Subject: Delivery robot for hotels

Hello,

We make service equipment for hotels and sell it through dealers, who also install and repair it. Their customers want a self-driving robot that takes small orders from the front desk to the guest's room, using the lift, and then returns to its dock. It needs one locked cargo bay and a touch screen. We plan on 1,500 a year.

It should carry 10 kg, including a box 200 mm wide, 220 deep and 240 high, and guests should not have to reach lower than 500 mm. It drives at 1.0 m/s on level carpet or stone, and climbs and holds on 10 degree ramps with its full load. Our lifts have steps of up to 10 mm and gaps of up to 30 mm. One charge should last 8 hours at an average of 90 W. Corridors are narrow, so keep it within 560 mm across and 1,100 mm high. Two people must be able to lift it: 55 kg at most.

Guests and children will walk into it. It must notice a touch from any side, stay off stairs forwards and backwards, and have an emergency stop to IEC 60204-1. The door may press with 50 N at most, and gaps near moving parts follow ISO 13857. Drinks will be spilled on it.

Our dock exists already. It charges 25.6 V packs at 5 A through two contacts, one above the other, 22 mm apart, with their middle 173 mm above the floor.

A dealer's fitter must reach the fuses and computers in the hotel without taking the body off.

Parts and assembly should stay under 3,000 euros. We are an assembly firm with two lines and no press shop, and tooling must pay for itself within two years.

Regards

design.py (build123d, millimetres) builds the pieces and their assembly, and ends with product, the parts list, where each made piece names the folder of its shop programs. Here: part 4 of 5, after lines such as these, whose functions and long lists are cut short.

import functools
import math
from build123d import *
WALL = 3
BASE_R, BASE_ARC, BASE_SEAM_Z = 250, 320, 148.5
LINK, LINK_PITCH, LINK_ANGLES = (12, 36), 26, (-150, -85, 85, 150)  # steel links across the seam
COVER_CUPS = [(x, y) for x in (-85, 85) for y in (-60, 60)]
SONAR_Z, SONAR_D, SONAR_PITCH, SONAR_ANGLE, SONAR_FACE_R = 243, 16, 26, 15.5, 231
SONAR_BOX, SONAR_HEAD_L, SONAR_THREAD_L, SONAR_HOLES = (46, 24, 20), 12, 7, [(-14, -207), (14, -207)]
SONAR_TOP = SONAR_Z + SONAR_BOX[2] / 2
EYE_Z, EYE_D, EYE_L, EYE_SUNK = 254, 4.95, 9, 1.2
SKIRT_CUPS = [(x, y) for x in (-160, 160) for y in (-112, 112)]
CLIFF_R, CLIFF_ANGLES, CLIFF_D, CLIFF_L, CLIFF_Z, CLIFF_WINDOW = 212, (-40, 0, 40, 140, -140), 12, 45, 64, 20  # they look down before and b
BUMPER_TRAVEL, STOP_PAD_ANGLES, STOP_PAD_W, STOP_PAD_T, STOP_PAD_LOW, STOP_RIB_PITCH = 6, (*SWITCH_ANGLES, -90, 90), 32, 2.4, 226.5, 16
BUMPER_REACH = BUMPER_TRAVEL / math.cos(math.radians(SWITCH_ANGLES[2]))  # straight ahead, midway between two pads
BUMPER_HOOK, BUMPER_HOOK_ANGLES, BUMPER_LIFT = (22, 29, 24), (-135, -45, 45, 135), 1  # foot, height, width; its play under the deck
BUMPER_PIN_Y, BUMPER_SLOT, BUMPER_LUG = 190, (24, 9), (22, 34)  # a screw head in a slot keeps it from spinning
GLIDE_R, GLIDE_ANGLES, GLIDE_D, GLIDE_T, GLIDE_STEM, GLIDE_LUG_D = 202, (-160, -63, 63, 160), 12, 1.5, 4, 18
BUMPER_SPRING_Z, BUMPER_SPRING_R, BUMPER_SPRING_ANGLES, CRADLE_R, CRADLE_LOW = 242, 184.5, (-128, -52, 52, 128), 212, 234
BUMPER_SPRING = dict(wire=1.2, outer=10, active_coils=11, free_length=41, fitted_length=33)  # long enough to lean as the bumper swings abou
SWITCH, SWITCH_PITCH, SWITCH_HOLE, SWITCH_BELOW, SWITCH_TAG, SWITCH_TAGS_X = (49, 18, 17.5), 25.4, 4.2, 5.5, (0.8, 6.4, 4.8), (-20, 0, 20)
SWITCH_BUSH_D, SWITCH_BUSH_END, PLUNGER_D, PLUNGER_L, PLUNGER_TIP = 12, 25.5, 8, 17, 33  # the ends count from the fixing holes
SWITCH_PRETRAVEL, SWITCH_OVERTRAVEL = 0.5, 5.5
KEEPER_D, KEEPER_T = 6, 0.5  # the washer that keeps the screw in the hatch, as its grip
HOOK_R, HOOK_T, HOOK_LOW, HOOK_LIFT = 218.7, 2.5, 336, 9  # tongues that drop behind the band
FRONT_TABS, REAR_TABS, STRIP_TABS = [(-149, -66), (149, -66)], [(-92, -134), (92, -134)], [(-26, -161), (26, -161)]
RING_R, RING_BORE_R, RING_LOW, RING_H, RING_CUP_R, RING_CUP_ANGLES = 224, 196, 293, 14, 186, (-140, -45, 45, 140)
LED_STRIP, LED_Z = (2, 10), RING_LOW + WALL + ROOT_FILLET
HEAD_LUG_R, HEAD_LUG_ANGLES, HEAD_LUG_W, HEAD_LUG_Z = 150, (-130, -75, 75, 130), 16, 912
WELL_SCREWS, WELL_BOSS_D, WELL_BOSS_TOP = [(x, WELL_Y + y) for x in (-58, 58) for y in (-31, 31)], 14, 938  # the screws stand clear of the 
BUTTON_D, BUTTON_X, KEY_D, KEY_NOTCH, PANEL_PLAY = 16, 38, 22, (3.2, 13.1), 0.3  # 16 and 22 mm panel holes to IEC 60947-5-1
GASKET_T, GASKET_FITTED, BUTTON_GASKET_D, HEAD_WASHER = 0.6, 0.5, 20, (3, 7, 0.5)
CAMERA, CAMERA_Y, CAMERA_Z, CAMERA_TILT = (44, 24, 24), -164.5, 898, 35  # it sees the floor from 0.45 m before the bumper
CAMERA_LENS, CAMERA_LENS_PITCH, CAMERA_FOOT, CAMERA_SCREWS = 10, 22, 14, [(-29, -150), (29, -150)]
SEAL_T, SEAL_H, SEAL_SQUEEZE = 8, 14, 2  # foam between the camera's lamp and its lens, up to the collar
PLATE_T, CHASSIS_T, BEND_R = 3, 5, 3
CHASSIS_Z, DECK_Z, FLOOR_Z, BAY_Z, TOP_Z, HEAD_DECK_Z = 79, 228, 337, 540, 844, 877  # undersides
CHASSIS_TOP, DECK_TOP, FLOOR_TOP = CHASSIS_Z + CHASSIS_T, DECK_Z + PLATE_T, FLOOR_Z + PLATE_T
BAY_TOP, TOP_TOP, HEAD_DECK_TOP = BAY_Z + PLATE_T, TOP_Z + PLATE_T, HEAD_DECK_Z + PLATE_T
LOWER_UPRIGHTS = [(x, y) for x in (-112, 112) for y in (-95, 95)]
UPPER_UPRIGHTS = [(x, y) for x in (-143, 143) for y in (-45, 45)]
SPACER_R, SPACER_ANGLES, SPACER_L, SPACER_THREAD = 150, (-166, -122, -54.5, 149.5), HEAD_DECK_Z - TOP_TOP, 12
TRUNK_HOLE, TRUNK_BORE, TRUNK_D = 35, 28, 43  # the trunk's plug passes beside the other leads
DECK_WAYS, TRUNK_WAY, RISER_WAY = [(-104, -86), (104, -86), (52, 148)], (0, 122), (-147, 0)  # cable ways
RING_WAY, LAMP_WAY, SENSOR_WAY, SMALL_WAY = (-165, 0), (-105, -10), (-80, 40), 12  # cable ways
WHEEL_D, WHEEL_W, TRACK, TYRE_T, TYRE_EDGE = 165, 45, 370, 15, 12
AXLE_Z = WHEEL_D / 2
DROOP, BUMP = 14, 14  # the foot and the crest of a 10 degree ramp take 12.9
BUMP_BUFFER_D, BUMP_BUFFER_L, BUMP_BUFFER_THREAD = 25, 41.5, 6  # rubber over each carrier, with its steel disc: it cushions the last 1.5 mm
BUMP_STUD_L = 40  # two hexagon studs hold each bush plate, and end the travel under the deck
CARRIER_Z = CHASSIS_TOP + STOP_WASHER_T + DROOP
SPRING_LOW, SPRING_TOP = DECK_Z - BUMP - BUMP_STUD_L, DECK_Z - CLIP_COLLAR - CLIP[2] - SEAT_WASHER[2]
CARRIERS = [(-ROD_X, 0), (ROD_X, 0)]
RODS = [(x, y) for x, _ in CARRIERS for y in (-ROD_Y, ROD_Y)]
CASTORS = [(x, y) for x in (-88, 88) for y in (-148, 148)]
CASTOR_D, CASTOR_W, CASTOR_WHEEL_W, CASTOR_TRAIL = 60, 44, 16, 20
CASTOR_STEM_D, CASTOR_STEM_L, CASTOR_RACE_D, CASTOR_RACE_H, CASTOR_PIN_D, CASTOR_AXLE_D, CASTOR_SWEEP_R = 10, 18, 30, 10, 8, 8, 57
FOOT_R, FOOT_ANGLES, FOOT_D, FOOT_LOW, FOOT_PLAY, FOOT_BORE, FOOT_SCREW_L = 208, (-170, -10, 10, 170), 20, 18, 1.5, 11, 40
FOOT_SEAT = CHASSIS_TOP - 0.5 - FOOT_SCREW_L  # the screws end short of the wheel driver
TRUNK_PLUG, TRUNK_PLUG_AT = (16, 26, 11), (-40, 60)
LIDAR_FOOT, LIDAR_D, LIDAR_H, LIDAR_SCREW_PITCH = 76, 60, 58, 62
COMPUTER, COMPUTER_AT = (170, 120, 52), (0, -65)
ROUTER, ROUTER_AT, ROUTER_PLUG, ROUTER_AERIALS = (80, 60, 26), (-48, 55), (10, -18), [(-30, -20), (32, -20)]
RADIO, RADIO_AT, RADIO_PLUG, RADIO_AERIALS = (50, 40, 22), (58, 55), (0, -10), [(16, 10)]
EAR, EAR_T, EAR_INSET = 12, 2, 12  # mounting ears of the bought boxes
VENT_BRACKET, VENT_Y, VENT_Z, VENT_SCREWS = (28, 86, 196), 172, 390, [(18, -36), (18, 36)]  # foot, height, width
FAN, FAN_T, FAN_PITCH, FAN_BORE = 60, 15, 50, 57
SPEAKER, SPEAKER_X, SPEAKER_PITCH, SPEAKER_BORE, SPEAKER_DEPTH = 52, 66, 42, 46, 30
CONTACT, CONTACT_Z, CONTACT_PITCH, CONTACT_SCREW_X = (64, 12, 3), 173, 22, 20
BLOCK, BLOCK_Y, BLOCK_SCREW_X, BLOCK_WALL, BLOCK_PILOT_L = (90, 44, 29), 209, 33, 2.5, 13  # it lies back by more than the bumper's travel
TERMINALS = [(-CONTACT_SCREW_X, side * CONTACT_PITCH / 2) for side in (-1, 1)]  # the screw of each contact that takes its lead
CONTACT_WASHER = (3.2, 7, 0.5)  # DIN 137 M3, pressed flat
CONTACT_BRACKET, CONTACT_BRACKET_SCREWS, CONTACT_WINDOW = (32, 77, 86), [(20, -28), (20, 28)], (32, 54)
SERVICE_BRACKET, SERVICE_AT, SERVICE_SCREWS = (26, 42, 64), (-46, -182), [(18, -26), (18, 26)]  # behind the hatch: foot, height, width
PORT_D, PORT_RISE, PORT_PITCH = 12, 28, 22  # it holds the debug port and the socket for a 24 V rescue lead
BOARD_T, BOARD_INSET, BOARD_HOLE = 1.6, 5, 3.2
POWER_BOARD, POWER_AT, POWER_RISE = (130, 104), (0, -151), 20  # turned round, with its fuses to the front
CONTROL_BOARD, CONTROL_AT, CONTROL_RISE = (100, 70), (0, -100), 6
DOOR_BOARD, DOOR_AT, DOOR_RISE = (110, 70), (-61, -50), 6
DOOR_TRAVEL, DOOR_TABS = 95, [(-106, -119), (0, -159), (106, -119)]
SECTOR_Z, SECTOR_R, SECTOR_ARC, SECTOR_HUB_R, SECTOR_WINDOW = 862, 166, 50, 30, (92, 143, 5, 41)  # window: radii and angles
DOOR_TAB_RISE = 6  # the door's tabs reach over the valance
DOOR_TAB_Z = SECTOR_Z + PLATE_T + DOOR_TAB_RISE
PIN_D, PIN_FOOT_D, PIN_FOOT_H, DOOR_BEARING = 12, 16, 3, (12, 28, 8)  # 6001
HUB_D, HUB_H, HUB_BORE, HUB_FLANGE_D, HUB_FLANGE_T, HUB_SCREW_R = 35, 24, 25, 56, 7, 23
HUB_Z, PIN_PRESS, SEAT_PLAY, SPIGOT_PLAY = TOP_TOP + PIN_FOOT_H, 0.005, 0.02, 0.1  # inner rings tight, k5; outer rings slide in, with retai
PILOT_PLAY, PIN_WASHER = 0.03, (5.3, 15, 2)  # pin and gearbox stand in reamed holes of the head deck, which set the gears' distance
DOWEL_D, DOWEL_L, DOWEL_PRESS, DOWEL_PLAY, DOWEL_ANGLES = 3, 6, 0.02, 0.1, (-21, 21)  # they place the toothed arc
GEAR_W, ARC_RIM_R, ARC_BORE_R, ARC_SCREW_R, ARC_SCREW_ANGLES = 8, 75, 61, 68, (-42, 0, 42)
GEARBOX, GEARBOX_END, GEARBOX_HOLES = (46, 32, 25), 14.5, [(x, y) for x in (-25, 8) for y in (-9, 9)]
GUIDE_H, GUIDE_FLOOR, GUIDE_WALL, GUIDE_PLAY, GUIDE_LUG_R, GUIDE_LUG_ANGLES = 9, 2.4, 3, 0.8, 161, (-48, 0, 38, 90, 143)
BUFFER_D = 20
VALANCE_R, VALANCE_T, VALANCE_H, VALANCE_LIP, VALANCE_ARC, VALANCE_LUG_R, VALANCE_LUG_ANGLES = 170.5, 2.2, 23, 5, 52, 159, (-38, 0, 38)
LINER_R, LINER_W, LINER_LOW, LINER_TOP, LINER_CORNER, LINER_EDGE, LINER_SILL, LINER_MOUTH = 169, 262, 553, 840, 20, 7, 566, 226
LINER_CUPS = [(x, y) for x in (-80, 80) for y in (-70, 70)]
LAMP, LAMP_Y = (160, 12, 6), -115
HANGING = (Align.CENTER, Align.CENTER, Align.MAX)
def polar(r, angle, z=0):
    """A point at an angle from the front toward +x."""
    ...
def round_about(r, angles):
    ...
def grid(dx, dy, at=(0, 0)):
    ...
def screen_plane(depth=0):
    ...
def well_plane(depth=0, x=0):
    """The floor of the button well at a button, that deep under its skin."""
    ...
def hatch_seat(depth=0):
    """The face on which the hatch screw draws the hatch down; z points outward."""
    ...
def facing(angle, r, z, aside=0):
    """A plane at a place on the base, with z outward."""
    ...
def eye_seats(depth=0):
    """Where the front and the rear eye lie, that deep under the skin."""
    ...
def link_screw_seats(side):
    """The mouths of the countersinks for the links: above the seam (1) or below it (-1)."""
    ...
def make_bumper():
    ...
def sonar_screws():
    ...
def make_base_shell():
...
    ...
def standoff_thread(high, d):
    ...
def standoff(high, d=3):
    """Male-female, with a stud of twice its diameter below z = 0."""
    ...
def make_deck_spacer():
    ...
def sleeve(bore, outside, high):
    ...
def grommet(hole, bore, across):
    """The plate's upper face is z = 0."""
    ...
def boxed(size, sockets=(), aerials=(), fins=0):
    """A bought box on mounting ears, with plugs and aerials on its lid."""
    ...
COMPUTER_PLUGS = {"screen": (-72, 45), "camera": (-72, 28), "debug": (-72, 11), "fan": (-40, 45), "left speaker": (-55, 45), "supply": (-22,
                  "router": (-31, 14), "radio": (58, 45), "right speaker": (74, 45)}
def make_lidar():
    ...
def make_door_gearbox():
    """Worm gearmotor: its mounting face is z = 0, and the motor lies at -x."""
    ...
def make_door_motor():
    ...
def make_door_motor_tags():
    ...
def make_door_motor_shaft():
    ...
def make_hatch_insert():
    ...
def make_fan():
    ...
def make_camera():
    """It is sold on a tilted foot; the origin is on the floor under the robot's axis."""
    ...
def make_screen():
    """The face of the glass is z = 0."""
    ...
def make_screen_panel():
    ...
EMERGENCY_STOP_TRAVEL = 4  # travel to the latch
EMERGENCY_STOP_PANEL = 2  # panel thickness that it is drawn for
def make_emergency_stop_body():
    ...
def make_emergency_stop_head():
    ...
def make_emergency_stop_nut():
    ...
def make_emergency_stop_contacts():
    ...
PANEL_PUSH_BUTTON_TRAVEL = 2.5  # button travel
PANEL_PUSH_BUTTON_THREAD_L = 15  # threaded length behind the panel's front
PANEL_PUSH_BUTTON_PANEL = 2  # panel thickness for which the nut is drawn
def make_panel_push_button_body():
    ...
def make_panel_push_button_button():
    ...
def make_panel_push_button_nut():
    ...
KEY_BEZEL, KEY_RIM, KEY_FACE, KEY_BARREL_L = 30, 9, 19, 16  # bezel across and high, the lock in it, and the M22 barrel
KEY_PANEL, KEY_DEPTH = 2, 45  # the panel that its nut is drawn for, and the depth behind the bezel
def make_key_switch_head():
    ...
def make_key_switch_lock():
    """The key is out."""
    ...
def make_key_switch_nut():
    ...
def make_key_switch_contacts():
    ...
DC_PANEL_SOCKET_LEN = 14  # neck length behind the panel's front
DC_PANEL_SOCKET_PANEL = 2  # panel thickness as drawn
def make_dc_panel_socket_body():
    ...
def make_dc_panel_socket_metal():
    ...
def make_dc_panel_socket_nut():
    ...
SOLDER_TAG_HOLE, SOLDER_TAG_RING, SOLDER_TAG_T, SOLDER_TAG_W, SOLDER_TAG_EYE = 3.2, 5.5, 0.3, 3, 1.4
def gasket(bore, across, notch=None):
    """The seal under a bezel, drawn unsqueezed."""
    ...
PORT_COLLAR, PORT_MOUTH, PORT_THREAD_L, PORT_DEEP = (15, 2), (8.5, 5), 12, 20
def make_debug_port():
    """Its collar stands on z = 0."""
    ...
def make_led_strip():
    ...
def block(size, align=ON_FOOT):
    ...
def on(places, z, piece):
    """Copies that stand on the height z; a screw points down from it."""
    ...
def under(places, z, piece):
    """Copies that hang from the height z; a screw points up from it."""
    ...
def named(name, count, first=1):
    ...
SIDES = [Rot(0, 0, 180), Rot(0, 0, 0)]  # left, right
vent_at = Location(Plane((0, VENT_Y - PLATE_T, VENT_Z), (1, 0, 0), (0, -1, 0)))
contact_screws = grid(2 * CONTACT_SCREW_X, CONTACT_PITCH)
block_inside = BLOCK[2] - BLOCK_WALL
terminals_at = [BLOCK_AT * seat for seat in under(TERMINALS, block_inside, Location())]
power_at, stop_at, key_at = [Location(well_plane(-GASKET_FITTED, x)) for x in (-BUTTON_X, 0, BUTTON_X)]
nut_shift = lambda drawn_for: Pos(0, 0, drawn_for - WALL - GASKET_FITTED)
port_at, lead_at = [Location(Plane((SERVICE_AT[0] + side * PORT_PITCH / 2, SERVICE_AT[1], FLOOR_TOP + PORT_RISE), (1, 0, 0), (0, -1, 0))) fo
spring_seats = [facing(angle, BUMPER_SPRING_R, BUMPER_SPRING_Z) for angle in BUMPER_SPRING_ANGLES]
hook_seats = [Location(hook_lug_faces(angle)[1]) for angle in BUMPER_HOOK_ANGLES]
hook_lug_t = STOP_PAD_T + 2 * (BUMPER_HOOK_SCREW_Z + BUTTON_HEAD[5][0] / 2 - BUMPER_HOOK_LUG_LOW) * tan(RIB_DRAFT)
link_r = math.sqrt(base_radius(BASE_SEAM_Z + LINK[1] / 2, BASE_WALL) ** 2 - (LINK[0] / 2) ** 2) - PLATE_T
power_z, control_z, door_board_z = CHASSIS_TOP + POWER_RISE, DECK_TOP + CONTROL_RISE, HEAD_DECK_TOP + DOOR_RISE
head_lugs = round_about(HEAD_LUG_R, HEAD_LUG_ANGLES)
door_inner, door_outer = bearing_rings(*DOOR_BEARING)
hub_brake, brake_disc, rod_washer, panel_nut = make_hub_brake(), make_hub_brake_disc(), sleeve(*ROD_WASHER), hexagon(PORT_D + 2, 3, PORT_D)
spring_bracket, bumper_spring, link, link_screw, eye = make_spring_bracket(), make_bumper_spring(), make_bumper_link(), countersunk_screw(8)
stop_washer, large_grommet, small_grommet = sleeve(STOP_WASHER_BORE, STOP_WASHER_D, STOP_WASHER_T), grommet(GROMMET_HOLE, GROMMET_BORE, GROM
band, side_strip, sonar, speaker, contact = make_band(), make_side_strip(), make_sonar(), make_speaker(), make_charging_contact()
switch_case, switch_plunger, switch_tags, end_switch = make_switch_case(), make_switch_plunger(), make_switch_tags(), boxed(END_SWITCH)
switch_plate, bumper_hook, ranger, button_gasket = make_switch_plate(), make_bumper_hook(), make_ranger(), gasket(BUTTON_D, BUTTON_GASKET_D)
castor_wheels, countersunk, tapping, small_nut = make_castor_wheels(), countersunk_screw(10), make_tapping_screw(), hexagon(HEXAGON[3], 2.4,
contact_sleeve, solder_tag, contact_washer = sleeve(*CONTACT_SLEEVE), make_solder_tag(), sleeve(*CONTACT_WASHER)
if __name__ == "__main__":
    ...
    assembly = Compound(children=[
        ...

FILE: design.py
        *under(SKIRT_CUPS, CHASSIS_Z - WALL, button_screw(3, 8)),  # Skirt screw
        *on(FEET, FOOT_LOW, make_foot()),  # Foot
        *under(FEET, FOOT_SEAT, cap_screw(6, FOOT_SCREW_L)),  # Foot screw
        Pos(0, 0, DECK_Z) * make_sensor_deck(),  # Sensor deck-1
        *on(DECK_WAYS, DECK_TOP, large_grommet),  # Grommet
        *on(POSTS, DECK_TOP, make_post()),  # Post
        *under(POSTS, DECK_Z, button_screw(8, 20)),  # Post screw
        *on(POSTS, FLOOR_TOP, button_screw(8, 20)),  # Post screw
        CONTACT_BRACKET_AT * make_contact_bracket(),  # Contact bracket-1
        *under(placed(CONTACT_BRACKET_AT, CONTACT_BRACKET_SCREWS), DECK_Z - PLATE_T, button_screw(3, 6)),  # Bracket screw
        BLOCK_AT * make_charging_block(),  # Charging block-1
        *[BLOCK_AT * screw for screw in under([(-BLOCK_SCREW_X, 0), (BLOCK_SCREW_X, 0)], -PLATE_T, tapping)],  # Tapping screw
        *[BLOCK_AT * Pos(0, side * CONTACT_PITCH / 2, BLOCK[2]) * contact for side in (-1, 1)],  # Charging contact
        *[BLOCK_AT * screw for screw in on(contact_screws, BLOCK[2] + CONTACT[2], countersunk)],  # Contact screw
        *[at * Pos(0, 0, -BLOCK_WALL) * contact_sleeve for at in terminals_at],  # Contact sleeve
        *[at * solder_tag for at in terminals_at],  # Contact tag
        *[at * Pos(0, 0, SOLDER_TAG_T) * contact_washer for at in terminals_at],  # Contact washer
        *[at * Pos(0, 0, SOLDER_TAG_T + CONTACT_WASHER[2]) * small_nut for at in terminals_at],  # Contact nut
        *[BLOCK_AT * nut for nut in under([place for place in contact_screws if place not in TERMINALS], block_inside, small_nut)],  # Contact nut
        Pos(0, BUMPER_PIN_Y, DECK_TOP) * cap_screw(5, 6),  # Bumper pin-1
        *[at * switch_case for at in SWITCHES_AT],  # Bumper switch
        *[at * switch_plunger for at in SWITCHES_AT],  # Bumper switch plunger
        *[at * switch_tags for at in SWITCHES_AT],  # Bumper switch tags
        *[at * Pos(0, 0, -2 * PLATE_T) * switch_plate for at in SWITCHES_AT],  # Switch plate
        *on(SWITCH_SCREWS, DECK_TOP + SWITCH[2], cap_screw(4, 25)),  # Switch screw
        *[at * spring_bracket for at in SPRING_BRACKETS_AT],  # Spring bracket
        *on(SPRING_SCREWS, DECK_TOP + PLATE_T, button_screw(4, 8)),  # Spring bracket screw
        *[Location(seat) * cap_screw(3, 5) for seat in spring_seats],  # Spring spigot
        *[Location(seat) * bumper_spring for seat in spring_seats],  # Bumper spring
        Pos(0, 0, 0) * make_base_shell(),  # Base shell-1
        *on(round_about(GLIDE_R, GLIDE_ANGLES), DECK_TOP, make_glide()),  # Glide
        *[at * Location(Plane((0, BUMPER_HOOK_SCREW_RISE, -PLATE_T), (0, 0, 1), (0, -1, 0))) * bumper_hook for at in hook_seats],  # Bumper hook
        *[at * Pos(0, 0, hook_lug_t) * button_screw(5, 6) for at in hook_seats],  # Hook screw
        *[Location(seat) * eye for seat in eye_seats(EYE_SUNK)],  # Infrared eye
        *[at * sonar for at in SONARS_AT],  # Ultrasonic pair
        *on(sonar_screws(), SONAR_TOP + WALL, button_screw(3, 8)),  # Ultrasonic screw
        Pos(0, 0, 0) * make_bumper(),  # Bumper-1
        *[Location(facing(angle, link_r, BASE_SEAM_Z)) * link for angle in LINK_ANGLES],  # Bumper link
        *[Location(seat) * link_screw for side in (1, -1) for seat in link_screw_seats(side)],  # Link screw
        Pos(0, 0, DECK_TOP) * make_lidar(),  # Lidar-1
        *on(grid(LIDAR_SCREW_PITCH, LIDAR_SCREW_PITCH), DECK_TOP + PLATE_T, button_screw(3, 6)),  # Sensor screw
        *on(board_screws(CONTROL_BOARD, CONTROL_AT), DECK_TOP, standoff(CONTROL_RISE)),  # Standoff
        Pos(*CONTROL_AT, control_z) * make_control_board(),  # Control board-1
        *on(board_screws(CONTROL_BOARD, CONTROL_AT), control_z + BOARD_T, button_screw(3, 5)),  # Board screw
        Pos(0, 0, 0) * make_base_cover(),  # Base cover-1
        *on(COVER_CUPS, DECK_TOP + WALL, button_screw(3, 6)),  # Base screw
        Pos(0, 0, FLOOR_Z) * make_body_floor(),  # Body floor-1
        Pos(*TRUNK_WAY, FLOOR_TOP) * grommet(TRUNK_HOLE, TRUNK_BORE, TRUNK_D),  # Trunk grommet-1
        Pos(*RING_WAY, FLOOR_TOP) * small_grommet,  # Small grommet-1
        *on(LOWER_UPRIGHTS, FLOOR_TOP, make_lower_upright()),  # Lower upright
        *under(LOWER_UPRIGHTS, FLOOR_Z, button_screw(5, 12)),  # Upright screw
        *on(LOWER_UPRIGHTS, BAY_TOP, button_screw(5, 12)),  # Upright screw
        *[side * band for side in SIDES[::-1]],  # Band
        *under(BAND_SCREWS, FLOOR_Z - WALL, button_screw(3, 6)),  # Band screw
        Pos(0, 0, 0) * make_light_ring(),  # Light ring-1
        Pos(0, 0, LED_Z) * make_led_strip(),  # LED strip-1
        *under(round_about(RING_CUP_R, RING_CUP_ANGLES), FLOOR_Z - WALL, button_screw(3, 6)),  # Ring screw
        Pos(*COMPUTER_AT, FLOOR_TOP) * boxed(COMPUTER, COMPUTER_PLUGS.values(), fins=15),  # Computer-1
        Pos(*ROUTER_AT, FLOOR_TOP) * boxed(ROUTER, [ROUTER_PLUG], ROUTER_AERIALS),  # Router-1
        Pos(*RADIO_AT, FLOOR_TOP) * boxed(RADIO, [RADIO_PLUG], RADIO_AERIALS),  # Lift radio-1
        *on(ears(COMPUTER, COMPUTER_AT) + ears(ROUTER, ROUTER_AT) + ears(RADIO, RADIO_AT), FLOOR_TOP + EAR_T, button_screw(3, 6)),  # Box screw
        SERVICE_BRACKET_AT * make_service_bracket(),  # Service bracket-1
        *on(placed(SERVICE_BRACKET_AT, SERVICE_SCREWS), FLOOR_TOP + PLATE_T, button_screw(3, 6)),  # Service screw
        port_at * make_debug_port(),  # Debug port-1
        port_at * Pos(0, 0, -PLATE_T) * Rot(180, 0, 0) * panel_nut,  # Debug port nut-1
        lead_at * make_dc_panel_socket_body(),  # Lead socket-1
        lead_at * make_dc_panel_socket_metal(),  # Lead socket contacts-1
        lead_at * Pos(0, 0, DC_PANEL_SOCKET_PANEL - PLATE_T) * make_dc_panel_socket_nut(),  # Lead socket nut-1
        VENT_BRACKET_AT * make_vent_bracket(),  # Vent bracket-1
        *on(placed(VENT_BRACKET_AT, VENT_SCREWS), FLOOR_TOP + PLATE_T, button_screw(3, 6)),  # Bracket screw
        vent_at * make_fan(),  # Fan-1
        *[vent_at * screw for screw in on(FAN_SCREWS, FAN_T, button_screw(3, 20))],  # Fan screw
        *[vent_at * Pos(side * SPEAKER_X, 0) * speaker for side in (-1, 1)],  # Speaker
        *[vent_at * screw for screw in on(SPEAKER_SCREWS, EAR_T, button_screw(3, 6))],  # Speaker screw
        Pos(0, 0, BAY_Z) * make_bay_floor(),  # Bay floor-1
        *[Pos(*RISER_WAY, z) * large_grommet for z in (BAY_TOP, TOP_TOP, HEAD_DECK_TOP)],  # Grommet
        Pos(*TRUNK_PLUG_AT, BAY_Z) * block(TRUNK_PLUG, HANGING),  # Trunk plug-1
        *on(UPPER_UPRIGHTS, BAY_TOP, make_upper_upright()),  # Upper upright
        *under(UPPER_UPRIGHTS, BAY_Z, button_screw(5, 12)),  # Upright screw
        *on(UPPER_UPRIGHTS, TOP_TOP, button_screw(5, 12)),  # Upright screw
        Pos(0, 0, BAY_TOP) * make_door_guide(),  # Door guide-1
        *on(round_about(GUIDE_LUG_R, GUIDE_LUG_ANGLES), BAY_TOP + WALL, button_screw(3, 6)),  # Guide screw
        Pos(0, 0, 0) * make_liner(),  # Liner-1
        *on(LINER_CUPS, BAY_TOP + WALL, button_screw(3, 6)),  # Liner screw
        Pos(0, 0, LINER_LOW + WALL) * make_mat(),  # Mat-1
        Pos(0, 0, TOP_Z) * make_top_plate(),  # Top plate-1
        Pos(*LAMP_WAY, TOP_TOP) * small_grommet,  # Small grommet-2
        Pos(0, LAMP_Y, TOP_Z) * block(LAMP, HANGING),  # Bay lamp-1
        Pos(0, 0, TOP_TOP) * make_valance(),  # Valance-1
        *on(round_about(VALANCE_LUG_R, VALANCE_LUG_ANGLES), TOP_TOP + WALL, button_screw(3, 6)),  # Valance screw
        *on(SPACERS, TOP_TOP, make_deck_spacer()),  # Deck spacer
        *on(SPACERS[2:], TOP_TOP, sleeve(9.3, BUFFER_D, SPACER_L)),  # Door buffer
        Pos(0, 0, TOP_TOP) * make_door_pin(),  # Door pin-1
        *under(SPACERS + [(0, 0)], TOP_Z, button_screw(5, 12)),  # Spacer screw
        *on(SPACERS, HEAD_DECK_TOP, button_screw(5, 12)),  # Spacer screw
        Pos(0, 0, HEAD_DECK_TOP) * sleeve(*PIN_WASHER),  # Pin washer-1
        Pos(0, 0, HEAD_DECK_TOP + PIN_WASHER[2]) * button_screw(5, 12),  # Spacer screw-10
        *[at * end_switch for at in END_SWITCHES_AT],  # End switch
        *on(END_SWITCH_SCREWS, TOP_TOP + EAR_T, button_screw(3, 6)),  # End switch screw
        *[Pos(0, 0, z) * door_inner for z in (HUB_Z, HUB_Z + HUB_H - DOOR_BEARING[2])],  # Door bearing inner ring
        *[Pos(0, 0, z) * door_outer for z in (HUB_Z, HUB_Z + HUB_H - DOOR_BEARING[2])],  # Door bearing outer ring
        Pos(0, 0, HUB_Z + DOOR_BEARING[2]) * sleeve(PIN_D + 0.1, PIN_FOOT_D, HUB_H - 2 * DOOR_BEARING[2]),  # Bearing spacer-1
        Pos(0, 0, HUB_Z + HUB_H) * sleeve(PIN_D + 0.1, PIN_FOOT_D, HEAD_DECK_Z - HUB_Z - HUB_H),  # Spacer ring-1
        Pos(0, 0, HUB_Z) * make_door_hub(),  # Door hub-1
        Pos(0, 0, SECTOR_Z) * make_door_sector(),  # Door sector-1
        *on(HUB_SCREWS, SECTOR_Z + PLATE_T, button_screw(4, 10)),  # Hub screw
        *on(round_about(ARC_SCREW_R, DOWEL_ANGLES), SECTOR_Z, make_dowel()),  # Dowel
        Pos(0, 0, SECTOR_Z + PLATE_T) * make_toothed_arc(),  # Toothed arc-1
        *on(round_about(ARC_SCREW_R, ARC_SCREW_ANGLES), SECTOR_Z + PLATE_T + WALL, button_screw(3, 6)),  # Arc screw
        *on(DOOR_TABS, SECTOR_Z + PLATE_T, standoff(DOOR_TAB_RISE)),  # Standoff
        Pos(0, 0, 0) * make_door(),  # Door-1
        *on(DOOR_TABS, DOOR_TAB_Z + WALL, button_screw(3, 6)),  # Door screw
        Pos(0, 0, HEAD_DECK_Z) * make_head_deck(),  # Head deck-1
        Pos(*SENSOR_WAY, HEAD_DECK_TOP) * large_grommet,  # Grommet-7
        DOOR_MOTOR_AT * make_door_gearbox(),  # Door gearbox-1
        DOOR_MOTOR_AT * make_door_motor(),  # Door motor-1
        DOOR_MOTOR_AT * make_door_motor_tags(),  # Door motor tags-1
        Location(Plane(DOOR_MOTOR_AT.position, PINION_AT.y_axis.direction, (0, 0, -1))) * make_door_motor_shaft(),  # Door motor shaft-1
        PINION_AT * make_pinion(),  # Pinion-1
        *under(placed(DOOR_MOTOR_AT, GEARBOX_HOLES), HEAD_DECK_Z, button_screw(3, 6)),  # Motor screw
        Pos(0, 0, 0) * make_camera(),  # Depth camera-1
        Location(Plane((-SEAL_T / 2, CAMERA_Y, CAMERA_Z), (0, 1, 0), (1, 0, 0))) * make_light_seal(),  # Light seal-1
        *on(CAMERA_SCREWS, HEAD_DECK_TOP + PLATE_T, button_screw(3, 6)),  # Sensor screw
        *[at * ranger for at in RANGERS_AT],  # Range sensor
        *on(RANGER_HOLES, HEAD_DECK_TOP + PLATE_T, button_screw(3, 6)),  # Sensor screw
        *on(board_screws(DOOR_BOARD, DOOR_AT), HEAD_DECK_TOP, standoff(DOOR_RISE)),  # Standoff
        Pos(*DOOR_AT, door_board_z) * make_door_board(),  # Door board-1
        *on(board_screws(DOOR_BOARD, DOOR_AT), door_board_z + BOARD_T, button_screw(3, 5)),  # Board screw
        *on(WELL_SCREWS, HEAD_DECK_TOP, standoff(WELL_BOSS_TOP - WALL - HEAD_DECK_TOP)),  # Head standoff
        *[Rot(0, 0, turn) * side_strip for turn in (90, -90)],  # Side strip
        Rot(0, 0, 180) * make_rear_shell(),  # Rear shell-1
        Pos(0, 0, 0) * make_front_shell(),  # Front shell-1
        *on(STRIP_SCREWS + REAR_SCREWS + FRONT_TABS, HEAD_DECK_TOP + WALL, button_screw(3, 6)),  # Shell screw
        Location(hatch_seat()) * make_hatch_insert(),  # Hatch insert-1
        Pos(0, 0, 0) * make_hatch(),  # Hatch-1
        Location(hatch_seat(-WALL - 0.7)) * countersunk,  # Hatch screw-1
        Location(hatch_seat()) * sleeve(3, KEEPER_D, KEEPER_T),  # Screw keeper-1
        Pos(0, 0, 0) * make_collar(),  # Collar-1
        Pos(0, 0, 0) * make_head_cap(),  # Head cap-1
        *under(head_lugs, HEAD_LUG_Z - WALL, tapping),  # Tapping screw
        *on(WELL_SCREWS, WELL_BOSS_TOP, sleeve(*HEAD_WASHER)),  # Head washer
        *on(WELL_SCREWS, WELL_BOSS_TOP + HEAD_WASHER[2], button_screw(3, 8)),  # Head screw
        Location(screen_plane()) * make_screen(),  # Screen-1
        Location(screen_plane()) * make_screen_panel(),  # Screen panel-1
        *[Location(well_plane(0, x)) * button_gasket for x in (-BUTTON_X, 0)],  # Button gasket
        Location(well_plane(0, BUTTON_X)) * gasket(KEY_D, KEY_BEZEL, KEY_NOTCH),  # Key switch gasket-1
        stop_at * make_emergency_stop_body(),  # Stop button-1
        stop_at * make_emergency_stop_head(),  # Stop button head-1
        stop_at * make_emergency_stop_contacts(),  # Stop button contacts-1

        stop_at * nut_shift(EMERGENCY_STOP_PANEL) * make_emergency_stop_nut(),  # Stop button nut-1
        power_at * make_panel_push_button_body(),  # Power button-1
        power_at * make_panel_push_button_button(),  # Power button face-1
        power_at * nut_shift(PANEL_PUSH_BUTTON_PANEL) * make_panel_push_button_nut(),  # Power button nut-1
        key_at * make_key_switch_head(),  # Key switch-1
        key_at * make_key_switch_lock(),  # Key switch lock-1
        key_at * make_key_switch_contacts(),  # Key switch contacts-1
        key_at * nut_shift(KEY_PANEL) * make_key_switch_nut(),  # Key switch nut-1
    ])

    def made(name, material, finish):
        return {name: {"folder": name.lower().replace(" ", "_"), "material": material, "finish": finish}}

    def bought(name, what, finish, grams, material=None, threads=None, **more):
        return {name: {"bought": what, "finish": finish, "grams": grams, **({"material": material} if material else {}), **({"threads": threads} if threads else {}), **more}}

    def thread(male, d, z0, z1, x=0, y=0, pitch=None):
        return {"male": male, "d": d, "pitch": pitch or PITCH[d], "from": [x, y, z0], "to": [x, y, z1]}

    def standoff_entry(name, high, d=3):
        return bought(name, f"male-female hexagon standoff M{d} x {high} + {2 * d}, {HEXAGON[d]} across flats, brass", "brass", round(0.1 + 0.0073 * HEXAGON[d] ** 2 * high, 1), "brass",
                      [thread(True, d, -1.5 * PITCH[d], -2 * d), thread(False, d, high, high - standoff_thread(high, d))])

    WHITE, BLUE, BLACK, STEEL = "#eeeef0 paint", "#22368a paint", "#0d0d10 plastic", "mild steel S235"
    HUB_MOTOR = "brushless hub servo motor 24 V 250 W, 6.5 N m, 165 mm tyre, Hall sensors, 1024 line encoder and spring-applied brake 5 N m, 6 W"
    CASTOR = "twin-wheel castor 60 x 44, ball-race swivel, stem M10 x 18, 50 kg"
    DOOR_MOTOR = "worm gear motor 24 V 60 rpm, 0.28 N m, 46 x 32, shaft 6 mm"
    BUMPER_SWITCH = "basic snap switch 49 x 17.5 with panel plunger, 15 A, solder, 3 N, pretravel 0.5, overtravel 5.5"
    SCREEN = "7 inch touch screen with its computer, 12 V 6 W"
    STOP = "emergency stop button 16 mm, 30 mm head, twist release, 2 NC, IP65"
    BUTTON = "panel push button 16 mm, momentary, flush, 3 A, IP65"
    KEY_SWITCH = "panel key switch 22 mm, 3 positions, spring return, 2 NO, IP65"
    PORT, LEAD_SOCKET = "USB-C panel socket, M12", "DC barrel socket, panel 5.5 x 2.5, M12, 24 V 5 A"
    SCREWS = {  # every screw in a metal thread has a nylon locking patch to DIN 267-28, which these names leave out
        "ISO7380 M3x5": ["Board screw"], "ISO7380 M3x8": ["Head screw", "Skirt screw", "Ultrasonic screw"], "ISO7380 M3x20": ["Fan screw"],
        "ISO7380 M3x6": ["Sensor screw", "Speaker screw", "Arc screw", "Motor screw", "Driver screw", "Bracket screw", "Box screw", "End switch screw", "Door screw", "Shell screw",
                         "Base screw", "Band screw", "Ring screw", "Guide screw", "Liner screw", "Valance screw", "Service screw"],
        "ISO7380 M4x8": ["Spring bracket screw"], "ISO7380 M4x10": ["Hub screw"], "ISO7380 M6x8": ["Buffer screw"], "ISO7380 M6x12": ["Rod screw"], "ISO4762 M5x6": ["Bumper pin"], "ISO10642 M3x8": ["Link screw"],
        "ISO7380 M5x6": ["Hook screw"], "ISO7380 M5x8": ["Strap screw", "Tray screw"], "ISO7380 M5x12": ["Upright screw", "Spacer screw"], "ISO7380 M6x16": ["Pillar screw"], "ISO7380 M8x20": ["Post screw"],
        "ISO4762 M4x25": ["Switch screw"], "ISO4762 M3x5": ["Spring spigot"], "ISO4762 M6x16": ["Clamp screw"], "ISO4762 M6x40": ["Foot screw"], "ISO10642 M3x10": ["Contact screw"], "TAPPING 4.2x13": ["Tapping screw"],
        "ISO4032 M3": ["Contact nut"], "ISO7040 M10": ["Castor nut"], "ISO7089 M5": ["Tray washer"], "ISO7089 M12": ["Seat washer"], "DIN6799 10": ["Seat clip"], "ISO2338 3x6": ["Dowel"],
        "DIN137 M3": ["Contact washer"], "BEARING 6001": ["Door bearing inner ring", "Door bearing outer ring"]}
    entries = [
        *[made(name, "ABS", WHITE) for name in ("Bumper", "Base shell", "Front shell", "Rear shell", "Hatch")],
        *[made(name, "ABS", BLUE) for name in ("Band", "Side strip")],
        *[made(name, "PC-ABS", BLACK) for name in ("Door", "Valance")], made("Collar", "PC", BLACK), made("Head cap", "PC-ABS", "#0d0d10 paint"),
        made("Base cover", "ABS", "#45453f plastic"), made("Skirt", "ABS", BLACK), made("Liner", "ABS", "light grey plastic"), made("Light ring", "PC", "#e4f3ec plastic"),
        made("Charging block", "PC-ABS V0", BLACK), made("Door guide", "acetal (POM)", BLACK), made("Toothed arc", "acetal (POM)", "white plastic"), made("Mat", "silicone", "grey rubber"),
        made("Light seal", "foam", "black rubber"), made("Guide rod", "hardened shaft steel", "ground steel"), made("Door pin", "stainless steel 303", "stainless steel"),
        *[made(name, STEEL, "zinc steel") for name in ("Chassis", "Sensor deck", "Body floor", "Bay floor", "Door sector", "Battery tray", "Battery strap", "Spring bracket", "Contact bracket", "Vent bracket")],
        *[made(name, "aluminium 5052-H32", "aluminium") for name in ("Top plate", "Head deck")], made("Clamp cap", "structural steel S355", "zinc steel"),
        made("Charging contact", "brass C260", "nickel"), made("Pinion", "brass C360", "brass"),
        made("Post", "free-cutting steel 11SMnPb30", "nickel"), made("Pillar", "free-cutting steel 11SMnPb30", "zinc steel"),
        *[made(name, STEEL, "zinc steel") for name in ("Bush plate", "Bumper link", "Bumper hook", "Switch plate", "Service bracket")],
        *[made(name, "aluminium 6061-T6", "aluminium") for name in ("Wheel carrier", "Door hub", "Foot")],
        *[made(name, "aluminium 6063-T6", "aluminium") for name in ("Lower upright", "Upper upright")],
        *[made(name, "spring steel", "blackened steel") for name in ("Wheel spring", "Bumper spring")],
        *[made(name, "FR4", "green") for name in ("Power board", "Control board", "Door board")],
        *[{name: {"bought": size}} for size, names in SCREWS.items() for name in names],
        {"Hatch screw": {"bought": "ISO10642 M3x10", "finish": "blackened steel"}}, {"Hatch insert": {"bought": "INSERT M3x4"}},
        bought("Hub stator", HUB_MOTOR, "steel", 1380, "steel"), bought("Hub winding", HUB_MOTOR, "copper", 130, "copper"), bought("Hub rotor", HUB_MOTOR, "dark grey paint", 1330, "aluminium"),
        bought("Hub bearing inner ring", HUB_MOTOR, "steel", 14, "steel"), bought("Hub bearing outer ring", HUB_MOTOR, "steel", 26, "steel"), bought("Tyre", HUB_MOTOR, "black rubber", 400, "polyurethane"),
        bought("Hub brake", HUB_MOTOR, "zinc steel", 200, "steel"), bought("Hub brake disc", HUB_MOTOR, "steel", 45, "steel"),
        bought("Castor stem", CASTOR, "zinc steel", 70, "steel", [thread(True, CASTOR_STEM_D, 0, CASTOR_STEM_L)]),
        bought("Castor fork", CASTOR, "black plastic", 35, "PA6"), bought("Castor wheels", CASTOR, "dark grey plastic", 90, "PA6"),
        bought("Ball bush", "linear ball bush 12 x 21 x 30, standard, 410 N", "ground steel", 32, "bearing steel"), bought("Bush spacer", "spacer ring 14 x 20 x 6", "aluminium", 2.6, "aluminium"),
        bought("Bump buffer", "rubber buffer 25 x 40, 55 Shore A, on a steel disc with an M6 thread", "black rubber", 29, "rubber NR", [thread(False, 6, 0, -BUMP_BUFFER_THREAD)]),
        bought("Rod washer", "thick washer DIN 7349 M6, 17 x 3, zinc steel", "zinc steel", 4.6, "steel"), bought("Pin washer", "thick washer DIN 7349 M5, 15 x 2, zinc steel", "zinc steel", 2.4, "steel"),
        bought("Glide", "push-in PTFE glide 12 x 1.5, stem 4", "white plastic", 0.5, "PTFE"), bought("Screw keeper", "nylon retaining washer for M3, 6 x 0.5", "white plastic", 0.01, "PA6"),
        bought("Trunk grommet", "rubber grommet for a 35 mm hole, 35 x 28, 3 mm panel", "black rubber", 5, "rubber", flexible=True),
        bought("Stop washer", "rubber washer 11.6 x 19 x 3", "black rubber", 0.7, "rubber NBR"), bought("Door buffer", "rubber buffer sleeve 9 x 20 x 30", "black rubber", 9, "rubber NBR"),
        bought("Grommet", "rubber grommet for a 26 mm hole, 26 x 20, 3 mm panel", "black rubber", 3, "rubber", flexible=True),
        bought("Small grommet", "rubber grommet for a 12 mm hole, 12 x 8, 3 mm panel", "black rubber", 1, "rubber", flexible=True),
        bought("Battery", "LiFePO4 battery pack 25.6 V 36 Ah, 30 A, with protection board, fuse, thermistor and charge gauge on CAN", "#2d5fa8 plastic", 7400),
        bought("Battery pad", "self-adhesive foam pad 140 x 25 x 10", "black rubber", 4, "foam"),
        bought("Contact sleeve", "spacer sleeve 3.2 x 4.5 x 2.5, brass, nickel plated", "nickel", 0.17, "brass"),
        bought("Contact tag", "solder tag M3, tail bent up 45 deg", "tinned", 0.105, "brass, tinned"),
        bought("Trunk plug", "10-way wire-to-wire plug pair, keyed and latched, on a self-adhesive mount", "white plastic", 12, "PA6"),
        bought("Wheel driver", "two-channel hub servo driver 24 V, 2 x 15 A, CAN, with a quick-stop input and brake terminals", "black paint", 420),
        bought("Computer", "fanless navigation computer 12 V 25 W, with audio amplifier", "dark grey paint", 1200),
        bought("Router", "4G and Wi-Fi router 12 V 3 W, with two aerials", "black paint", 180), bought("Lift radio", "lift-call radio modem 5 V 1 W, with aerial", "black paint", 70),
        bought("Lidar", "2D lidar 12 V 3 W, 360 degrees, 25 m", "black plastic", 180), bought("Depth camera", "time-of-flight depth camera, USB, 5 V 2 W", "black plastic", 55),
        bought("Ultrasonic pair", "ultrasonic ranging module 5 V, two 16 mm heads", "#26282e plastic", 25,
               threads=[thread(False, 3, SONAR_BOX[2] / 2, SONAR_BOX[2] / 2 - SONAR_THREAD_L, x, y) for x, y in SONAR_HOLES]),
        bought("Infrared eye", "infrared docking receiver 5 mm, 3.3 V", "black plastic", 0.3),
        bought("Cliff sensor", "infrared distance switch M12 x 1, 5 V, 20 to 100 mm, NPN open collector", "nickel", 18, "brass", [thread(True, CLIFF_D, 0.6, CLIFF_L - 2, pitch=1)]),
        bought("Range sensor", "time-of-flight range sensor 3.3 V, 3 m, for use behind a cover glass, pulse output", "black plastic", 4),
        bought("End switch", "inductive proximity switch 24 V, top sensing, 4 mm, NPN open collector", "orange plastic", 12),
        bought("Bumper switch", BUMPER_SWITCH, "black plastic", 30, "pbt"), bought("Bumper switch plunger", BUMPER_SWITCH, "stainless steel", 6, "stainless steel 303"),
        bought("Bumper switch tags", BUMPER_SWITCH, "silver-plated", 0.6, "brass"),
        bought("Door motor", DOOR_MOTOR, "nickel", 52, "nickel steel"), bought("Door motor tags", DOOR_MOTOR, "brass", 0.22, "brass"),
        bought("Door gearbox", DOOR_MOTOR, "zinc alloy", 95, "zinc alloy", [thread(False, 3, 0, -5, x, y) for x, y in GEARBOX_HOLES]), bought("Door motor shaft", DOOR_MOTOR, "steel", 8.6, "steel"),
        bought("Fan", "axial fan 60 x 60 x 15, 12 V 1.5 W", "black plastic", 40), bought("Speaker", "loudspeaker 52 x 52 x 30, 4 ohm, 5 W", "black paint", 110),
        bought("LED strip", "flexible LED strip 24 V 6 W, green, self-adhesive", "#35e8b0 plastic", 35), bought("Bay lamp", "LED light bar 24 V 2 W, self-adhesive", "white plastic", 15),
        bought("Screen", SCREEN, BLACK, 300), bought("Screen panel", SCREEN, "#7f9bd8 plastic", 40, "glass"),
        bought("Stop button", STOP, "black plastic", 5, "pa6", [thread(True, BUTTON_D, -9.5, -0.5, pitch=1)]), bought("Stop button head", STOP, "red plastic", 6, "pa6"),
        bought("Stop button nut", STOP, "grey plastic", 1.5, "pa6", [thread(False, BUTTON_D, -5.9, -2, pitch=1)]), bought("Stop button contacts", STOP, "grey plastic", 5, "pa6"),
        bought("Power button", BUTTON, "stainless steel", 13.7, "stainless steel 304", [thread(True, BUTTON_D, 0, -PANEL_PUSH_BUTTON_THREAD_L, pitch=1)]),
        bought("Power button face", BUTTON, "stainless steel", 2.3, "stainless steel 304"), bought("Power button nut", BUTTON, "nickel", 2.4, "nickel brass", [thread(False, BUTTON_D, -2, -5, pitch=1)]),
        bought("Key switch", KEY_SWITCH, "black plastic", 12, "pa6", [thread(True, KEY_D, -2, -KEY_BARREL_L, pitch=1.5)]), bought("Key switch lock", KEY_SWITCH, "chrome", 16, "zinc alloy"),
        bought("Key switch nut", KEY_SWITCH, "grey plastic", 2.5, "pa6", [thread(False, KEY_D, -2, -7, pitch=1.5)]), bought("Key switch contacts", KEY_SWITCH, "grey plastic", 31, "pa6"),
        bought("Button gasket", "panel gasket 16 x 20 x 0.6", "black rubber", 0.1, "rubber NBR"), bought("Key switch gasket", "panel gasket 22 x 30 x 0.6, notched", "black rubber", 0.2, "rubber NBR"),
        bought("Head washer", "nylon sealing washer 3 x 7 x 0.5", "black plastic", 0.02, "PA6"),
        bought("Lead socket", LEAD_SOCKET, "black plastic", 2.01, "pbt", [thread(True, PORT_D, -DC_PANEL_SOCKET_LEN, 0, pitch=1)]), bought("Lead socket contacts", LEAD_SOCKET, "nickel", 0.55, "nickel brass"),
        bought("Lead socket nut", LEAD_SOCKET, "nickel", 2.07, "nickel brass", [thread(False, PORT_D, -6.3, -2, pitch=1)]),
        bought("Debug port", PORT, "nickel", 8, "brass", [thread(True, PORT_D, 0, -PORT_THREAD_L, pitch=1)]),
        *[bought(name, "panel nut M12 x 1", "nickel", 1.5, "brass", [thread(False, PORT_D, 0, 3, pitch=1)]) for name in ("Debug port nut", "Cliff sensor nut")],
        bought("Deck spacer", "hexagon standoff M5 x 30, female-female, 8 across flats, brass", "brass", 11, "brass",
               [thread(False, 5, 0, SPACER_THREAD), thread(False, 5, SPACER_L, SPACER_L - SPACER_THREAD)]),
        bought("Spacer ring", "spacer ring 12 x 16 x 3", "steel", 2, "steel"), bought("Bearing spacer", "spacer ring 12 x 16 x 8", "steel", 5.4, "steel"),
        standoff_entry("Bump stud", BUMP_STUD_L, 4), standoff_entry("Standoff", CONTROL_RISE), standoff_entry("Tall standoff", POWER_RISE), standoff_entry("Head standoff", WELL_BOSS_TOP - WALL - HEAD_DECK_TOP)]

    bodies = {"frame": ["Chassis-1"], "door pinion": ["Pinion-1", "Door motor shaft-1"], "stop head": ["Stop button head-1"], "power button face": ["Power button face-1"], "key lock": ["Key switch lock-1"],
              "bumper": ["Base shell-1", "Bumper-1", *named("Bumper link", 4), *named("Link screw", 8), *named("Glide", 4), *named("Infrared eye", 2), *named("Ultrasonic pair", 2), *named("Ultrasonic screw", 4),
                         *named("Bumper hook", 4), *named("Hook screw", 4)],
              "door": ["Door-1", "Door sector-1", "Door hub-1", "Toothed arc-1", *named("Door bearing outer ring", 2), *named("Hub screw", 4), *named("Arc screw", 3), *named("Dowel", 2),
                       *named("Standoff", 3, 5), *named("Door screw", 3)]}
    swing = math.degrees(math.asin(BUMPER_TRAVEL / BUMPER_PIN_Y))  # the turn about the pin that takes the bumper to its stop sideways
    both_ways = lambda end: [-round(end, 2), round(end, 2)]
    UP, DOWN, FRONT, REAR = [0, 0, 1], [0, 0, -1], [0, -1, 0], [0, 1, 0]
    OUT_OF_WELL, INTO_WELL = list(well_plane().z_dir), list(-well_plane().z_dir)
    joints = [
        {"name": "door", "type": "hinge", "on": "frame", "moves": "door", "at": [0, 0, SECTOR_Z], "axis": UP, "range": [0, DOOR_TRAVEL]},
        {"name": "door pinion", "type": "hinge", "on": "frame", "moves": "door pinion", "at": list(PINION_AT.position), "axis": UP},
        {"name": "bumper", "type": "turn-slide", "on": "frame", "moves": "bumper", "at": [0, BUMPER_PIN_Y, DECK_TOP], "axis": REAR, "about": UP, "range": {"slide": both_ways(BUMPER_REACH), "turn": both_ways(swing)}},
        {"name": "stop button", "type": "slide", "on": "frame", "moves": "stop head", "at": list(stop_at.position), "axis": INTO_WELL, "range": [0, EMERGENCY_STOP_TRAVEL], "holds_by": ["Stop button head-1", "Stop button-1"]},
        {"name": "power button", "type": "slide", "on": "frame", "moves": "power button face", "at": list(power_at.position), "axis": INTO_WELL, "range": [0, PANEL_PUSH_BUTTON_TRAVEL],
         "holds_by": ["Power button face-1", "Power button-1"]},  # its own spring holds it out, and the lock's holds that in the middle
        {"name": "key switch", "type": "hinge", "on": "frame", "moves": "key lock", "at": list(key_at.position), "axis": INTO_WELL, "range": both_ways(45), "holds_by": ["Key switch lock-1", "Key switch-1"]}]
    stops = [{"joint": "bumper.slide", "at": at, "between": ["Base shell-1", "Sensor deck-1"]} for at in both_ways(BUMPER_REACH)]
    springs = [{"copy": copy, "from": ["frame", list(seat.origin)], "to": ["bumper", list(seat.offset(BUMPER_SPRING["fitted_length"]).origin)]} for copy, seat in zip(named("Bumper spring", 4), spring_seats)]
    drives = [{"joint": "door", "by": ["Door gearbox-1", "Door motor shaft-1"], "rated": 2.0, "peak": 4.0, "speed": 45}]
    joins = [["Pinion-1", "Door motor shaft-1", "press"], ["Trunk plug-1", "Bay floor-1", "glue"], ["Light seal-1", "Depth camera-1", "glue"], ["Screen-1", "Head cap-1", "glue"],
             ["LED strip-1", "Light ring-1", "glue"], ["Bay lamp-1", "Top plate-1", "glue"], ["Mat-1", "Liner-1", "rests"],
             ["Small grommet-1", "Body floor-1", "snap"], ["Small grommet-2", "Top plate-1", "snap"], ["Trunk grommet-1", "Body floor-1", "snap"],
             ["Hatch insert-1", "Front shell-1", "press"]]  # the insert is knurled and set hot
    joins += [[f"Grommet-{k + 1}", f"{plate}-1", "snap"] for k, plate in enumerate(["Sensor deck"] * 3 + ["Bay floor", "Top plate", "Head deck", "Head deck"])]
    joins += [[copy, "Base shell-1", "glue"] for copy in named("Infrared eye", 2)] + [[copy, "Base shell-1", "press"] for copy in named("Glide", 4)]
    joins += [[copy, "Door sector-1", "press"] for copy in named("Dowel", 2)]
    followers, drive_steps, rolling, bends = [], [], [], []
    for n, where in enumerate(SWITCHES_AT, 1):
        plunger = f"switch plunger {n}"
        bodies[plunger] = [f"Bumper switch plunger-{n}"]
        joints.append({"name": plunger, "type": "slide", "on": "frame", "moves": plunger, "at": list((where * Pos(0, PLUNGER_TIP, SWITCH[2] / 2)).position), "axis": list(-where.y_axis.direction),
                       "range": [0, SWITCH_PRETRAVEL + SWITCH_OVERTRAVEL]})
        followers.append({"joint": plunger, "between": [f"Bumper switch plunger-{n}", "Base shell-1"], "toward": -1})
    for k, side in enumerate(("left", "right")):
        n, x = k + 1, (2 * k - 1) * TRACK / 2
        pair = lambda name, more=0: named(name, 2, 2 * k + 1 + more)
        fixed = [f"Hub stator-{n}", f"Hub brake-{n}", *pair("Hub winding"), *pair("Hub bearing inner ring")]
        bodies[f"{side} wheel"] = [f"Tyre-{n}", f"Hub rotor-{n}", f"Hub brake disc-{n}", *pair("Hub bearing outer ring")]
        bodies[f"{side} carrier"] = [f"Wheel carrier-{n}", f"Clamp cap-{n}", *pair("Clamp screw"), *pair("Ball bush"), *pair("Ball bush", 4), *pair("Bush spacer"),
                                     f"Bush plate-{n}", *pair("Bump stud"), *fixed]
        joints += [
            {"name": f"{side} suspension", "type": "slide", "on": "frame", "moves": f"{side} carrier", "at": [CARRIERS[k][0], 0, CARRIER_Z], "axis": UP, "range": [-DROOP, BUMP]},
            {"name": f"{side} wheel", "type": "hinge", "on": f"{side} carrier", "moves": f"{side} wheel", "at": [x, 0, AXLE_Z], "axis": [1, 0, 0]}]
        stops += [{"joint": f"{side} suspension", "at": -DROOP, "between": [f"Wheel carrier-{n}", pair("Stop washer")[0]]},
                  {"joint": f"{side} suspension", "at": BUMP, "between": [pair("Bump stud")[0], "Sensor deck-1"]}]
        bends.append([f"Bump buffer-{n}", f"Bush plate-{n}"])
        springs += [{"copy": copy, "from": [f"{side} carrier", [*rod, SPRING_LOW]], "to": ["frame", [*rod, SPRING_TOP]]} for copy, rod in zip(pair("Wheel spring"), RODS[2 * k:])]
        drives.append({"joint": f"{side} wheel", "by": [f"Hub stator-{n}", f"Hub rotor-{n}"], "rated": 6.5, "peak": 13, "speed": 696, "brake": True})
        joins += [[f"Battery pad-{n}", f"Battery strap-{n}", "glue"], [f"Door bearing inner ring-{n}", "Door pin-1", "press"], [f"Door bearing outer ring-{n}", "Door hub-1", "glue"]]
        joins += [[rubber, rod, "press"] for rubber, rod in zip(pair("Stop washer"), pair("Guide rod"))]
        rolling.append([f"{side} wheel", f"Tyre-{n}"])
        drive_steps += [
            {"group": f"{side} drive", "steps": [
                {"put": [f"Wheel carrier-{n}"]},
                *[{"put": copies, "from": UP, "travel": 90} for copies in (pair("Ball bush"), pair("Bush spacer"), pair("Ball bush", 4), [f"Bush plate-{n}"], pair("Bump stud"))],
                {"put": fixed + bodies[f"{side} wheel"], "from": DOWN, "travel": 110}, {"put": [f"Clamp cap-{n}"], "from": DOWN, "travel": 90}, {"put": pair("Clamp screw"), "from": DOWN, "travel": 90}]},
            {"put": [f"@{side} drive"], "from": UP, "travel": 240}]
    for k, (x, y) in enumerate(CASTORS):
        n = k + 1
        bodies[f"castor fork {n}"], bodies[f"castor wheels {n}"] = [f"Castor fork-{n}"], [f"Castor wheels-{n}"]
        joints += [{"name": f"castor swivel {n}", "type": "hinge", "on": "frame", "moves": f"castor fork {n}", "at": [x, y, CHASSIS_Z], "axis": UP},
                   {"name": f"castor wheels {n}", "type": "hinge", "on": f"castor fork {n}", "moves": f"castor wheels {n}", "at": [x, y + CASTOR_TRAIL, CASTOR_D / 2], "axis": [1, 0, 0]}]
        rolling.append([f"castor wheels {n}", f"Castor wheels-{n}"])

    def put(copies, way=UP, travel=60):
        return {"put": [copies] if isinstance(copies, str) else copies, "from": list(way), "travel": travel}

    def group(name, first, *steps):
        return {"group": name, "steps": [{"put": [first]}, *steps]}

    hooked_on = lambda copy, way: {"put": [copy], "path": [[0, 0, HOOK_LIFT], [0, way * 260, 0]]}
    # Service, all:
    #   four screws let the bumper ring down to the floor, over the skirt: the three fuses and the battery's plug then lie open at the front, with the robot standing
    #   from below, with the skirt off: each hub motor by its clamp cap; the battery drops out with its tray, between the castors when they are turned outward
    #   behind the hatch: computer, router, lift radio, trunk plug, debug port and lead socket; under the head: door board, camera, range sensors and buttons
    #   the body lifts off whole after its three post screws and four plugs; the control board, the lidar and the bumper's switches then lie under the base cover
    order = [
        {"put": ["Chassis-1"]},
        *[step for n in (1, 2) for step in (group(f"strap {n}", f"Battery strap-{n}", put(f"Battery pad-{n}", DOWN, 140)), put(f"@strap {n}", UP, 170))], put(named("Strap screw", 4), UP, 170),
        put("Battery-1", DOWN, 150), put("Battery tray-1", DOWN), put(named("Tray washer", 4), DOWN), put(named("Tray screw", 4), DOWN),
        *[put([f"Castor stem-{n}", f"Castor fork-{n}", f"Castor wheels-{n}"], DOWN) for n in range(1, 5)], put(named("Castor nut", 4)),
        put(named("Pillar", 4)), put(named("Pillar screw", 4), DOWN, 90),
        put(named("Guide rod", 4)), put(named("Rod washer", 4), DOWN, 90), put(named("Rod screw", 4), DOWN, 90), put(named("Stop washer", 4), UP, 160), *drive_steps,
        put(named("Wheel spring", 4), UP, 70), put(named("Seat washer", 4)), put(named("Seat clip", 4), [-1, 0, 0], 22),
        put("Wheel driver-1", UP, 170), put(named("Driver screw", 4)),
        put(named("Cliff sensor", 5), UP, 190), put(named("Cliff sensor nut", 5), UP, 150), put(named("Cliff sensor nut", 5, 6), DOWN, 90),
        put(named("Tall standoff", 4), UP, 80), put("Power board-1", UP, 150), put(named("Board screw", 4)),
        put("Skirt-1", DOWN, 100), put(named("Skirt screw", 4), DOWN, 90), put(named("Foot", 4), DOWN, 90), put(named("Foot screw", 4), DOWN, 90),
        group("charging", "Charging block-1", put(named("Charging contact", 2), REAR), put(named("Contact screw", 4), REAR),
              *[put(named(name, 2), FRONT) for name in ("Contact sleeve", "Contact tag", "Contact washer")], put(named("Contact nut", 4), FRONT),
              put("Contact bracket-1", FRONT), put(named("Tapping screw", 2), FRONT)),
        group("deck", "Sensor deck-1", put(named("Grommet", 3)), put(named("Post", 3)), put(named("Post screw", 3), DOWN), put("@charging", DOWN), put(named("Bracket screw", 2), DOWN, 90),
              put(named("Bump buffer", 2), DOWN), put(named("Buffer screw", 2)),
              *[put([f"Bumper switch-{n}", f"Bumper switch plunger-{n}", f"Bumper switch tags-{n}"]) for n in range(1, 5)], put(named("Switch plate", 4), DOWN), put(named("Switch screw", 8))),
        put("@deck", UP, 120), put(named("Pillar screw", 4, 5)), put(named("Rod washer", 4, 5)), put(named("Rod screw", 4, 5)), put("Bumper pin-1"),
        group("base shell", "Base shell-1", put("Infrared eye-1", REAR), put("Infrared eye-2", FRONT), put(named("Glide", 4), DOWN, 100),
              *[put(f"Ultrasonic pair-{n}", polar(-1, side * SONAR_ANGLE)) for n, side in ((1, -1), (2, 1))], put(named("Ultrasonic screw", 4)),
              *[step for n, angle in enumerate(LINK_ANGLES, 1) for step in (put(f"Bumper link-{n}", polar(-1, angle)), put(f"Link screw-{n}", polar(1, angle)))]),
        put("@base shell", UP, 220),
        *[{"put": [f"Bumper hook-{n}"], "path": [[0, 0, -112], list(polar(80, angle))]} for n, angle in enumerate(BUMPER_HOOK_ANGLES, 1)],
        *[put(f"Hook screw-{n}", polar(-1, angle), 40) for n, angle in enumerate(BUMPER_HOOK_ANGLES, 1)],
        *[step for n, angle in enumerate(BUMPER_SPRING_ANGLES, 1) for step in (
            group(f"bumper spring {n}", f"Spring bracket-{n}", put(f"Spring spigot-{n}", polar(1, angle)), put(f"Bumper spring-{n}", polar(1, angle))),
            {"put": [f"@bumper spring {n}"], "path": [list(polar(-7, angle)), [0, 0, 4], list(polar(-20, angle)), [0, 0, 130]]})], put(named("Spring bracket screw", 8)),
        put("Bumper-1", DOWN, 170), *[put(f"Link screw-{n}", polar(1, angle)) for n, angle in enumerate(LINK_ANGLES, 5)],
        put("Lidar-1", UP, 130), put(named("Sensor screw", 4)), put(named("Standoff", 4)), put("Control board-1", UP, 130), put(named("Board screw", 4, 5)),
        put("Base cover-1", UP, 130), put(named("Base screw", 4)),
        group("light ring", "Light ring-1", put("LED strip-1")),
        group("body floor", "Body floor-1", put(["Trunk grommet-1", "Small grommet-1"]), put(named("Lower upright", 4)), put(named("Upright screw", 4), DOWN),
              put("Band-1", FRONT, 200), put("Band-2", REAR, 200), put(named("Band screw", 8), DOWN), put("@light ring", DOWN, 80), put(named("Ring screw", 4), DOWN)),
        put("@body floor", UP, 90), put(named("Post screw", 3, 4)),
        put(["Computer-1", "Router-1", "Lift radio-1"], UP, 220), put(named("Box screw", 8)),
        group("service", "Service bracket-1", put("Debug port-1", FRONT), put(["Lead socket-1", "Lead socket contacts-1"], FRONT), put(["Debug port nut-1", "Lead socket nut-1"], REAR)),
        put("@service", UP, 220), put(named("Service screw", 2)),
        group("vent", "Vent bracket-1", put(["Fan-1", *named("Speaker", 2)], FRONT), put(named("Fan screw", 4) + named("Speaker screw", 8), FRONT)),
        put("@vent", UP, 220), put(named("Bracket screw", 2, 3), UP, 100),
        group("bay floor", "Bay floor-1", put("Grommet-4"), put("Trunk plug-1", DOWN), put(named("Upper upright", 4)), put(named("Upright screw", 4, 9), DOWN)),
        put("@bay floor"), put(named("Upright screw", 4, 5)), put("Door guide-1", UP, 320), put(named("Guide screw", len(GUIDE_LUG_ANGLES))),
        put("Liner-1", UP, 320), put(named("Liner screw", 4)), put("Mat-1", UP, 310),
        group("door pivot", "Door pin-1", put(["Door bearing inner ring-1", "Door bearing outer ring-1"]), put("Bearing spacer-1"), put("Door hub-1"),
              put(["Door bearing inner ring-2", "Door bearing outer ring-2"]), put("Spacer ring-1"),  # on the bench, each bearing pressed by its inner ring
              group("door sector", "Door sector-1", put(named("Dowel", 2)), put("Toothed arc-1"), put(named("Arc screw", 3)), put(named("Standoff", 3, 5))),
              put("@door sector"), put(named("Hub screw", 4))),
        group("top plate", "Top plate-1", put(["Grommet-5", "Small grommet-2"]), put("Bay lamp-1", DOWN), put(named("Deck spacer", 4)), put(named("Door buffer", 2)),
              put(named("End switch", 2)), put(named("End switch screw", 4)), put("Valance-1"), put(named("Valance screw", 3)), put("@door pivot"), put(named("Spacer screw", 5), DOWN)),
        put("@top plate"), put(named("Upright screw", 4, 13)), put("Door-1", UP, 350), put(named("Door screw", 3)),
        group("head deck", "Head deck-1", put(named("Grommet", 2, 6)), put(["Door gearbox-1", "Door motor-1", "Door motor tags-1", "Door motor shaft-1"]), put(named("Motor screw", 4), DOWN), put("Pinion-1", DOWN)),
        put("@head deck"), put("Pin washer-1"), put(named("Spacer screw", 5, 6)), put(["Depth camera-1", *named("Range sensor", 2)]), put(named("Sensor screw", 6, 5)), put("Light seal-1", FRONT),
        put(named("Standoff", 4, 8) + named("Head standoff", 4)), put("Door board-1"), put(named("Board screw", 4, 9)),
        put("Side strip-1", [1, 0, 0], 120), put("Side strip-2", [-1, 0, 0], 120), hooked_on("Rear shell-1", 1),
        group("hatch", "Hatch-1", put("Hatch screw-1", FRONT), put("Screw keeper-1", REAR)),
        group("front", "Front shell-1", put("Hatch insert-1", FRONT), put("@hatch", FRONT, 100)),
        hooked_on("@front", -1), put(named("Shell screw", 8)),
        group("head", "Head cap-1", put(["Screen-1", "Screen panel-1"], screen_plane().z_dir), put([*named("Button gasket", 2), "Key switch gasket-1"], OUT_OF_WELL),
              *[put(unit, OUT_OF_WELL, 90) for unit in (["Stop button-1", "Stop button head-1"], ["Power button-1", "Power button face-1"], ["Key switch-1", "Key switch lock-1"])],
              put(["Stop button nut-1", "Power button nut-1", "Key switch nut-1"], INTO_WELL), put(["Stop button contacts-1", "Key switch contacts-1"], INTO_WELL),
              put("Collar-1", DOWN), put(named("Tapping screw", 4, 3), DOWN)),
        put("@head", UP, 90), put(named("Head washer", 4)), put(named("Head screw", 4))]
